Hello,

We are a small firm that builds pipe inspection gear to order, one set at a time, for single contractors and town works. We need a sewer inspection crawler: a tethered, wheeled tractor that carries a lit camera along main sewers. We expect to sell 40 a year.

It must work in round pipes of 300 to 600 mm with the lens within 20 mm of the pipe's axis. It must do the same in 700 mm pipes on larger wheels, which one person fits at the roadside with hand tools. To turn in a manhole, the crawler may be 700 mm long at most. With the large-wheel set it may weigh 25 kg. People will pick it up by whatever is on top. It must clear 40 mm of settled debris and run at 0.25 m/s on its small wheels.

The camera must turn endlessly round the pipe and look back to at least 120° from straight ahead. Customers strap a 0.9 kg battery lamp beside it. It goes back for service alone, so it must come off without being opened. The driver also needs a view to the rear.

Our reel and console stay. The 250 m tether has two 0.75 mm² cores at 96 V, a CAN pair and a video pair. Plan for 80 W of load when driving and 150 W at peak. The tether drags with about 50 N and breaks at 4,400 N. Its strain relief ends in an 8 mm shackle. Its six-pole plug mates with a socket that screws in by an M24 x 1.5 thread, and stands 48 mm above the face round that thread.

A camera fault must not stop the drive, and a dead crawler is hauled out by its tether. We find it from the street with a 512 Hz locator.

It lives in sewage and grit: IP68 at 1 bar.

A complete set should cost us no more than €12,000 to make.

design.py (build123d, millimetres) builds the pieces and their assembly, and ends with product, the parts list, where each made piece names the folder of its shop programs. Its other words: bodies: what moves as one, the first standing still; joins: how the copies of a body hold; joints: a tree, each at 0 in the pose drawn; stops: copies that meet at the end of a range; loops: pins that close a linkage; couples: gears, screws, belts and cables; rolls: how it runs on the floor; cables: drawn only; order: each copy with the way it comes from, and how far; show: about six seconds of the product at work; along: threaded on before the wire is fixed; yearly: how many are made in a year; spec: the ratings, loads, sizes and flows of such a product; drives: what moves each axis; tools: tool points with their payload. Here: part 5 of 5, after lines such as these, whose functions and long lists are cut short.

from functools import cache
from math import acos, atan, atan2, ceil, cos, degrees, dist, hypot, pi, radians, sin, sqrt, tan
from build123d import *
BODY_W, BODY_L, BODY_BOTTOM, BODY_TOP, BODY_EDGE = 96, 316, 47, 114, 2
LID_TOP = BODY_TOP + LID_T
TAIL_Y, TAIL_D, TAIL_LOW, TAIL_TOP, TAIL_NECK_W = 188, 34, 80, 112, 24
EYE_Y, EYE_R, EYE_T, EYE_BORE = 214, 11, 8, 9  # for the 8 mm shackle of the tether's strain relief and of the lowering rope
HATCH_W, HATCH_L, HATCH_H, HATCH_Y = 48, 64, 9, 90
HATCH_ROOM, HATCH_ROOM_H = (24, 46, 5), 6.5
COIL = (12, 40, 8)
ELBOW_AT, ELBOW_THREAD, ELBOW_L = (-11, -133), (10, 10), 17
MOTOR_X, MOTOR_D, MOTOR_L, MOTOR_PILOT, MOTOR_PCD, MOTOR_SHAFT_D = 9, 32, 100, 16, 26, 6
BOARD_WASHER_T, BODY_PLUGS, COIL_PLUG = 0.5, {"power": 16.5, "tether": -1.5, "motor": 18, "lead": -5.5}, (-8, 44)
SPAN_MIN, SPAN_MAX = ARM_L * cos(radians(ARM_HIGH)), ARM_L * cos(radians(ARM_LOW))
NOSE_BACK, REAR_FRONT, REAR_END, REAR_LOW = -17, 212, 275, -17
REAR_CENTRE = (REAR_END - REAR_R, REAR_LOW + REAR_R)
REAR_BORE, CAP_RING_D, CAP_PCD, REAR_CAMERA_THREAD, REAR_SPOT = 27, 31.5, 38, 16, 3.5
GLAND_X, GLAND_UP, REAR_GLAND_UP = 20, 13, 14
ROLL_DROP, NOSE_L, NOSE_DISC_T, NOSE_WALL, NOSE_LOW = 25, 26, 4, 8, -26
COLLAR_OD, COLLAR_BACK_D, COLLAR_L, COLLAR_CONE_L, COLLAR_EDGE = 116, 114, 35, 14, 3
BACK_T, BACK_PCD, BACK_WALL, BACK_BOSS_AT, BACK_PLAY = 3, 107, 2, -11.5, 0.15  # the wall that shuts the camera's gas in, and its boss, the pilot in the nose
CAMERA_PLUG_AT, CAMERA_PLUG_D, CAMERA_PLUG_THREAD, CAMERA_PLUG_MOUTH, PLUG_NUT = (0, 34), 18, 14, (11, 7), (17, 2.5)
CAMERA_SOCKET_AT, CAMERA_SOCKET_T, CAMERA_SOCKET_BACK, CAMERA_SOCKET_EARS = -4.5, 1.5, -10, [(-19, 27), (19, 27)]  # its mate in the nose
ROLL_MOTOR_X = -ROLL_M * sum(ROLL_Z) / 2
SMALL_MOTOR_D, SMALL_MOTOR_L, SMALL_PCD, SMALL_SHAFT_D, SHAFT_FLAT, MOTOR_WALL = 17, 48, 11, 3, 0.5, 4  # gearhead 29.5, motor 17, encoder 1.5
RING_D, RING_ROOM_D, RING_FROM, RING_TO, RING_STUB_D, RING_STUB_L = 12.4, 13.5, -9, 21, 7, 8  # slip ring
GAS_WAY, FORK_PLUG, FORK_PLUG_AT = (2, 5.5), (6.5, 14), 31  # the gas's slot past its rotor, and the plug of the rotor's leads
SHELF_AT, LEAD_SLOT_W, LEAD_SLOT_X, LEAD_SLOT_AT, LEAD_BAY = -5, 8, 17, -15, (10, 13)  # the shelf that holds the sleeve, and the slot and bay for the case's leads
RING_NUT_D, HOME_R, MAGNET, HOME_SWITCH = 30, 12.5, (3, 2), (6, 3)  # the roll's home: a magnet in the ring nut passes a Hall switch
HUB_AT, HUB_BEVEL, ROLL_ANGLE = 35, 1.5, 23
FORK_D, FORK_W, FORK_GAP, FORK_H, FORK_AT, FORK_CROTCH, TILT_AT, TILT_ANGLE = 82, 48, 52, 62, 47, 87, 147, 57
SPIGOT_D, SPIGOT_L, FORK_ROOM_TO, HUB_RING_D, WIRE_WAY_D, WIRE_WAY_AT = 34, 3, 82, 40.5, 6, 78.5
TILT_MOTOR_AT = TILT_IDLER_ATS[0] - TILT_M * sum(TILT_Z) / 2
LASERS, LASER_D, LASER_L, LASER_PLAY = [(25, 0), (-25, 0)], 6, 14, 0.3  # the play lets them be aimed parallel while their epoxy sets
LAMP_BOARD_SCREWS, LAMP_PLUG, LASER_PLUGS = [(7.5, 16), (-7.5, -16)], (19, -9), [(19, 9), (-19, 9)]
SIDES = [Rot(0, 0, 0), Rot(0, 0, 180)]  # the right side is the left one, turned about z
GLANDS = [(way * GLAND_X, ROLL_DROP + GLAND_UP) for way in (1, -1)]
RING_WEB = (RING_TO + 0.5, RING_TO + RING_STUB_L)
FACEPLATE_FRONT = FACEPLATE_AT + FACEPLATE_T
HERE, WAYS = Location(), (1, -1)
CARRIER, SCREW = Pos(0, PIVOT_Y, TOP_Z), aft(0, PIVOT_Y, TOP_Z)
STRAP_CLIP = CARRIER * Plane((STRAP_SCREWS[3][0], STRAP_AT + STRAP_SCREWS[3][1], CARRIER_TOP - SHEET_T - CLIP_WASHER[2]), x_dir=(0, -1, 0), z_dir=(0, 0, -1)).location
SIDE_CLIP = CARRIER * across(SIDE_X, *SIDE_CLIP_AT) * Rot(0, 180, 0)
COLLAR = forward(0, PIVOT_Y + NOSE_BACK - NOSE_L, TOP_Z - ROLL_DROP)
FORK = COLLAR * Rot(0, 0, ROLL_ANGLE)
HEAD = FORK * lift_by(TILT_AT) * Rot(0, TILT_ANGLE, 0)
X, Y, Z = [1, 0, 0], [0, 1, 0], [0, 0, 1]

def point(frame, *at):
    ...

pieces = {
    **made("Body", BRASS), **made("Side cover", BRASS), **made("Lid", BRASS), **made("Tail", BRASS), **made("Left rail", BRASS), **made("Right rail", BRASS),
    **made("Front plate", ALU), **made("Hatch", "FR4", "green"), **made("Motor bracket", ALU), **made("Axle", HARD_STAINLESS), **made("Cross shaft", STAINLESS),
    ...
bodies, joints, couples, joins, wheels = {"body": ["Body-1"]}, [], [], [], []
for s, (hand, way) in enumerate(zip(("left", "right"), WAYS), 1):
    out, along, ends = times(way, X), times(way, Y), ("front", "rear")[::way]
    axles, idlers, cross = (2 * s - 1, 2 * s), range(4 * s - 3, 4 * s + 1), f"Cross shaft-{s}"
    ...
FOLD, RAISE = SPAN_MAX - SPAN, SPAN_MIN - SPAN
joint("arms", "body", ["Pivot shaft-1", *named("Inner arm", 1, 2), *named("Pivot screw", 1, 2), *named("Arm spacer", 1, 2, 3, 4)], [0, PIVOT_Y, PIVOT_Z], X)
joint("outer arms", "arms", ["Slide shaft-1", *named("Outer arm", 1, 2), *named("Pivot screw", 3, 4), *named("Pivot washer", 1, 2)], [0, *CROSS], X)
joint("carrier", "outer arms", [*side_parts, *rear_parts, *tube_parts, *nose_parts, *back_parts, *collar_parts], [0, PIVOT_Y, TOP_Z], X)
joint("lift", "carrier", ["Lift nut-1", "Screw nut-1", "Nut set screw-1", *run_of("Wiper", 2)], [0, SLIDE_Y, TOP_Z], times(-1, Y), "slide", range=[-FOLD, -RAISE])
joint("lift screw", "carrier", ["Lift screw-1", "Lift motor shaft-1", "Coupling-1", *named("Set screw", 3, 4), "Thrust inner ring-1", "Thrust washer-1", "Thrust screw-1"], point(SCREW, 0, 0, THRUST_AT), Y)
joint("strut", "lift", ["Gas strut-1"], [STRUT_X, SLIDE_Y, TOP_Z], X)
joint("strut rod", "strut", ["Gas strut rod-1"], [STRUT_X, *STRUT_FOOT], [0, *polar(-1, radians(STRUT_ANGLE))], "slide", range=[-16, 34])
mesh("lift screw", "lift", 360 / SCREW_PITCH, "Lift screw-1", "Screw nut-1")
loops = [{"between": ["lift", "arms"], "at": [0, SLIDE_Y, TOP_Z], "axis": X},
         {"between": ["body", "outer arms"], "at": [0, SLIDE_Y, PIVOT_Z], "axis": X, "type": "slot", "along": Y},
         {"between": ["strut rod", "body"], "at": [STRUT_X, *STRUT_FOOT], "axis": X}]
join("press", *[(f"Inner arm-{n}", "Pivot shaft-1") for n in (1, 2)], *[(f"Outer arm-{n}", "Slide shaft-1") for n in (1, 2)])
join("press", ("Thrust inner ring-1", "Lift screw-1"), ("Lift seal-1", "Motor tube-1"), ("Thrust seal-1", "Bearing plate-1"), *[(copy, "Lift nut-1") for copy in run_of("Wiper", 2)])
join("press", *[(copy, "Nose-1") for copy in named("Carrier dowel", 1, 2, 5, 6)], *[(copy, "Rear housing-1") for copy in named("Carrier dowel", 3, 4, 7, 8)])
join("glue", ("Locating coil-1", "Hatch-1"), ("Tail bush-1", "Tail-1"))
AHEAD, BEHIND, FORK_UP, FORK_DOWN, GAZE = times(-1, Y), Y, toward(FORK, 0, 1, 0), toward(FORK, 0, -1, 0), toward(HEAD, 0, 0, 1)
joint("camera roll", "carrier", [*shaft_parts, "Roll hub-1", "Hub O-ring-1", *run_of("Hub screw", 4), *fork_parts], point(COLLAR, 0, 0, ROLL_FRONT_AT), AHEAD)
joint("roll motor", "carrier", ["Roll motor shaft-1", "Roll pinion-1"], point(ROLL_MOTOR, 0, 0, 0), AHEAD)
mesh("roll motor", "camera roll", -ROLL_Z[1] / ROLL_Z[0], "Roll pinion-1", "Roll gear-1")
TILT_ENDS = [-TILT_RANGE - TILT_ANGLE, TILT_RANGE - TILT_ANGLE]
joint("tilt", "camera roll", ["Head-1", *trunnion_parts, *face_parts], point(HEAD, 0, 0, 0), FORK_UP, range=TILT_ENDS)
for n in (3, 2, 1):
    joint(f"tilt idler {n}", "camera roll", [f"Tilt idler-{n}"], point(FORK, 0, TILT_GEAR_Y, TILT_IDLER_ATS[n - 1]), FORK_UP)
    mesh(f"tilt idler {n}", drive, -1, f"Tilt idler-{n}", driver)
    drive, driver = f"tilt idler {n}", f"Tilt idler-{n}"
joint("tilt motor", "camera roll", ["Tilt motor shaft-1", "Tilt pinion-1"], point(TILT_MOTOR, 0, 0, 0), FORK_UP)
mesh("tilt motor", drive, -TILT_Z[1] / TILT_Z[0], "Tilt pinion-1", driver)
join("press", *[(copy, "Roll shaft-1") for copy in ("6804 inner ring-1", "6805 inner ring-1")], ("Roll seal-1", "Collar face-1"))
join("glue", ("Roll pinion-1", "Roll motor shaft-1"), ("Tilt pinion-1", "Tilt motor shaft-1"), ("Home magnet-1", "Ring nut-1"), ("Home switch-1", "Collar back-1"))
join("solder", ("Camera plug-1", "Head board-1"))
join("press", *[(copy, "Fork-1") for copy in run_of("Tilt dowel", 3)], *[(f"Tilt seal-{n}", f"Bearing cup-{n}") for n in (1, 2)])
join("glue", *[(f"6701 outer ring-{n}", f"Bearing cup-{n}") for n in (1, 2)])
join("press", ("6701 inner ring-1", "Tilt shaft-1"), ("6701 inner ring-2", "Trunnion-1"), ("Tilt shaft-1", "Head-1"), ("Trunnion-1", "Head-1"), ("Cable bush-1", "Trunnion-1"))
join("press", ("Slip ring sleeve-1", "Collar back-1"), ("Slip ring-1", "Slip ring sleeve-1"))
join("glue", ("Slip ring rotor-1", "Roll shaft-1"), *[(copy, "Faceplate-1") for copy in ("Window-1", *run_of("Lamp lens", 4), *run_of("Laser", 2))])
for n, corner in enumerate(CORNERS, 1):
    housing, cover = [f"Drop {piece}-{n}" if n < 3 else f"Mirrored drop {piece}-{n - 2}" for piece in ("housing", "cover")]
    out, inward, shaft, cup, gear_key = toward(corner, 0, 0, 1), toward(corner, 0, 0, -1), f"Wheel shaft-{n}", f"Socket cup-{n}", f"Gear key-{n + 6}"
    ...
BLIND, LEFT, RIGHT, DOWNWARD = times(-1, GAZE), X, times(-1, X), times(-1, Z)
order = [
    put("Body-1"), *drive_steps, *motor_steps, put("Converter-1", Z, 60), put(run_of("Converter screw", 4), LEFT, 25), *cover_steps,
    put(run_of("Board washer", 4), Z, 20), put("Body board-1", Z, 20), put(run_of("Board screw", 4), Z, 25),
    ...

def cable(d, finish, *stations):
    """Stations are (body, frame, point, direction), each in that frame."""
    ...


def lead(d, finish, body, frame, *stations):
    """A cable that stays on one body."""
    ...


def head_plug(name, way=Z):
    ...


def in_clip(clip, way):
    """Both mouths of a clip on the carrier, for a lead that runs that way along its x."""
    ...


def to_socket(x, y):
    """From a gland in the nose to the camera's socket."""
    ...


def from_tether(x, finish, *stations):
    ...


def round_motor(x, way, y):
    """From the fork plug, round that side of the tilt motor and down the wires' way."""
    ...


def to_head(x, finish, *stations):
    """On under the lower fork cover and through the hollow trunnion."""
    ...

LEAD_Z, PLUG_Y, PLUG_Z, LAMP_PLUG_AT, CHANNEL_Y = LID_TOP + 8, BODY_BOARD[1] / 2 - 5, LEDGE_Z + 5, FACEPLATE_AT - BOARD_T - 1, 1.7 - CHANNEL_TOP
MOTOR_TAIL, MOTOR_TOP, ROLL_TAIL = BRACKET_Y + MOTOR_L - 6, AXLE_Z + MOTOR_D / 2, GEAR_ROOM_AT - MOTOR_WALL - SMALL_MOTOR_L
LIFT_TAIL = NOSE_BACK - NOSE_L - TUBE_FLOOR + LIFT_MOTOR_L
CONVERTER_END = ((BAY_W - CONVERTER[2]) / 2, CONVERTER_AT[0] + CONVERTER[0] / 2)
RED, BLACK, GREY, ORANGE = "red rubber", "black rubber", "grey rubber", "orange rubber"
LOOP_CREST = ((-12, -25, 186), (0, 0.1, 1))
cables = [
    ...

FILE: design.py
    from_tether(-1.6, GREY, ((BODY_PLUGS["tether"], PLUG_Y, PLUG_Z), AHEAD)),
    lead(3, RED, "body", HERE, ((*CONVERTER_END, PLUG_Z - 22), Y), ((19, CONVERTER_END[1] + 11, PLUG_Z - 11), (-0.3, 0, 1)), ((16, CONVERTER_END[1], PLUG_Z), AHEAD), ((BODY_PLUGS["power"], PLUG_Y, PLUG_Z), AHEAD)),
    *[lead(3, BLACK, "body", turned, ((MOTOR_X, -MOTOR_TAIL, MOTOR_TOP), (0, 0.4, 1)), ((16, 22 - MOTOR_TAIL, PLUG_Z), Y), ((BODY_PLUGS["motor"], -PLUG_Y, PLUG_Z), Y)) for turned in SIDES],
    *[lead(1.2, finish, "body", HERE, ((COIL_PLUG[0] + x + 4, HATCH_Y - 12, LID_TOP + HATCH_ROOM_H - COIL[2]), DOWNWARD), ((COIL_PLUG[0] + x + 4, HATCH_Y - 17, BODY_TOP - 2), AHEAD),
           ((COIL_PLUG[0] + x, COIL_PLUG[1] + 5, BODY_TOP - 2), AHEAD), ((COIL_PLUG[0] + x, COIL_PLUG[1], PLUG_Z + 2), DOWNWARD)) for x, finish in ((1, RED), (-1, BLACK))],
    lead(3, ORANGE, "body", HERE, ((*ELBOW_AT, BODY_TOP), DOWNWARD), ((*ELBOW_AT, LID_TOP - ELBOW_THREAD[1]), DOWNWARD), ((ELBOW_AT[0], ELBOW_AT[1] + 11, PLUG_Z - 8), Y), ((BODY_PLUGS["lead"], -PLUG_Y, PLUG_Z), Y)),
    # The orange lead is one free loop, 240 from the gland's mouth to the strap's clip, between the screw and the right arms: R 28 with the lift down, R 22 with it up
    cable(5, ORANGE, ("body", HERE, (ELBOW_AT[0], ELBOW_AT[1] + ELBOW_L, LEAD_Z), Y), ("arms", HERE, *LOOP_CREST), *in_clip(STRAP_CLIP, 1), ("carrier", CARRIER, (-GLAND_X, NOSE_BACK + 10, GLAND_UP), AHEAD)),
    *[lead(3, finish, "carrier", COLLAR, *to_socket(*at)) for at, finish in zip(GLANDS, (BLACK, ORANGE))],
    # The lift motor's lead has a spare turn in the tube's mouth, so that its contacts go into the socket before this is screwed down
    lead(2.5, BLACK, "carrier", COLLAR, *[((9 * sin(k * pi / 2), ROLL_DROP + 9 * cos(k * pi / 2), LIFT_TAIL + 1.3 + 2.5 * k), (cos(k * pi / 2), -sin(k * pi / 2), 0.18)) for k in range(4)],
         ((*CAMERA_PLUG_AT, CAMERA_SOCKET_BACK), (0.6, 0, 1))),

    lead(1.8, GREY, "carrier", COLLAR, ((ROLL_MOTOR_X + SMALL_MOTOR_D / 2 + 1.2, 0, ROLL_TAIL + 1), Z), ((ROLL_MOTOR_X + SMALL_MOTOR_D / 2 + 1.2, 1, SHELF_AT - 2), Z),
         ((-19.5, 8.5, -1.5), (-0.3, 1, 0.8)), ((-20.5, 12.5, BACK_T + 1), (-0.3, 0.8, 1)), head_plug("roll motor", (-0.3, 0.6, 1))),
    lead(1.5, RED, "carrier", COLLAR, ((0, 0, RING_FROM), DOWNWARD), ((5, 0, LEAD_SLOT_AT + 1), X), ((LEAD_SLOT_X + 2, 0, SHELF_AT - 1), (0.4, 0, 1)), ((21, 0, BACK_T - 1), (0.2, 0.1, 1)), head_plug("slip ring", (1, 1, 1))),
    # The home switch's lead has a service loop of 90, so that it is plugged in with the collar's back lying beside the collar
    lead(1.2, GREY, "carrier", COLLAR, ((0, HOME_R + HOME_SWITCH[0] / 2, SHELF_AT), (0.6, 1, 0.7)), ((12, 13, -2.5), (1, -1, 0)), ((20.8, 3, -1), (0, -1, 0.6)), ((21.5, -8, BACK_T + 1.2), (0, -1, 0.1)),
         ((26, -22, BACK_T + 1.2), X), ((33, -8, BACK_T + 1.2), Y), ((29, 16, BACK_T + 1.2), (-0.6, 1, 0)), head_plug("home switch", (-1, 0.3, 1))),
    cable(4, BLACK, ("carrier", CARRIER, (GLAND_X, NOSE_BACK + 2, GLAND_UP), Y), ("carrier", CARRIER, (GLAND_X, NOSE_BACK + 14, GLAND_UP), Y), *in_clip(SIDE_CLIP, -1),
          *[("carrier", CARRIER, *q) for q in (((GLAND_X + 3, SPAN_MIN, REAR_GLAND_UP + 4), Y), ((GLAND_X, REAR_FRONT - 15, REAR_GLAND_UP), Y), ((GLAND_X, REAR_CENTRE[0] - 11, REAR_GLAND_UP), Y),
                                               ((4, REAR_END - REAR_SPOT - 11, REAR_CENTRE[1] + 3), (-1, 0.6, -0.3)))]),
    lead(3, RED, "camera roll", FORK, ((0, 0, RING_WEB[1]), Z), ((0, 0, FORK_PLUG_AT), Z)),
    lead(1.6, GREY, "camera roll", FORK, *round_motor(0, 1, 1.5), ((0, CHANNEL_Y, (WIRE_WAY_AT + TILT_MOTOR_AT) / 2), DOWNWARD), ((0, 4 - FORK_H / 2, TILT_MOTOR_AT), Y),
         ((0, FORK_H / 2 - MOTOR_WALL - SMALL_MOTOR_L, TILT_MOTOR_AT), Y)),
    to_head(1, RED, ((7, -15.3, 1), (1, 0, 0.3)), ((*LAMP_PLUG, 12), Z), ((*LAMP_PLUG, LAMP_PLUG_AT), Z)),
    to_head(-1, BLACK, ((-7, -15.3, 0), (-1, 0, 0)), ((-14, -11, -2), (-0.3, 1, 0)), ((-12.5, -3.5, -3), (0.6, 1, 0))),
    *[lead(1, RED, "tilt", HEAD, ((x, y, FACEPLATE_FRONT - 0.8 - LASER_L), DOWNWARD), (((x + at[0]) / 2, at[1] / 2, 7), (-x / 40, 1, 0)), ((*at, 12), Z), ((*at, LAMP_PLUG_AT), Z))
      for (x, y), at in zip(LASERS, LASER_PLUGS)],
]

product = {
    "name": "Sewer inspection crawler with scissor lift and wheel cradle",
    "yearly": 40,
    "pieces": pieces,
    "bodies": bodies,
    "joins": joins,
    "joints": joints,
    "loops": loops,
    "couples": couples,
    "stops": [{"joint": "lift", "at": at, "between": ["Lift nut-1", "Left side-1"]} for at in (-FOLD, -RAISE)]
    + [{"joint": "tilt", "at": at, "between": ["Clutch cap-1", "Fork cover-1"]} for at in TILT_ENDS],
    "rolls": {"along": AHEAD, "wheels": wheels},  # straight ahead; the crawler also steers, by running its sides at different speeds
    # Rated figures are the gearmotors' own times the gearing drawn, less its losses; the bridges' current limits set the peaks.
    "drives": [
        {"joint": "left drive", "by": ["Drive motor-1", "Drive motor shaft-1"], "rated": 4, "peak": 6, "speed": 230},
        {"joint": "right drive", "by": ["Drive motor-2", "Drive motor shaft-2"], "rated": 4, "peak": 6, "speed": 230},
        {"joint": "lift", "by": ["Lift motor-1", "Lift motor shaft-1"], "rated": 480, "peak": 800, "speed": 8},
        {"joint": "camera roll", "by": ["Roll motor-1", "Roll motor shaft-1"], "rated": 0.8, "peak": 1.2, "speed": 36},
        {"joint": "tilt", "by": ["Tilt motor-1", "Tilt motor shaft-1"], "rated": 0.55, "peak": 0.8, "speed": 40},
    ],
    "tools": [{"on": "Collar-1", "at": point(COLLAR, 0, COLLAR_OD / 2, COLLAR_L / 2), "payload_kg": 0.9}],
    "cables": cables,
    "order": order,
    "show": [
        {"move": {"lift": -25, "tilt": -TILT_ANGLE, "camera roll": -ROLL_ANGLE}, "seconds": 1.2},
        {"light": True, "seconds": 0.2},
        {"move": {"roll": 300}, "seconds": 1.4},
        {"move": {"lift": 60}, "seconds": 1.3},
        {"move": {"tilt": 33}, "seconds": 0.7},
        {"move": {"camera roll": 337}, "seconds": 2},
    ],
    "spec": {
        "grams": 14000 + 6000,
        "volts": 96, "watts": 80, "ip": 68,  # 150 W at the peak
        "loads": [
            {"on": "Tail-1", "newtons": 4400, "way": Y, "at": [0, EYE_Y + EYE_BORE / 2, TAIL_LOW + EYE_T / 2]},  # the tether's breaking pull
            {"on": "Tail-1", "newtons": 4400, "way": Y, "at": [0, TAIL_Y, TAIL_TOP + 48]},  # the same at the top of the plug, if the strain relief is left off
            {"in": "Body-1", "bar": 1},  # the most gas
        ],
    },
}
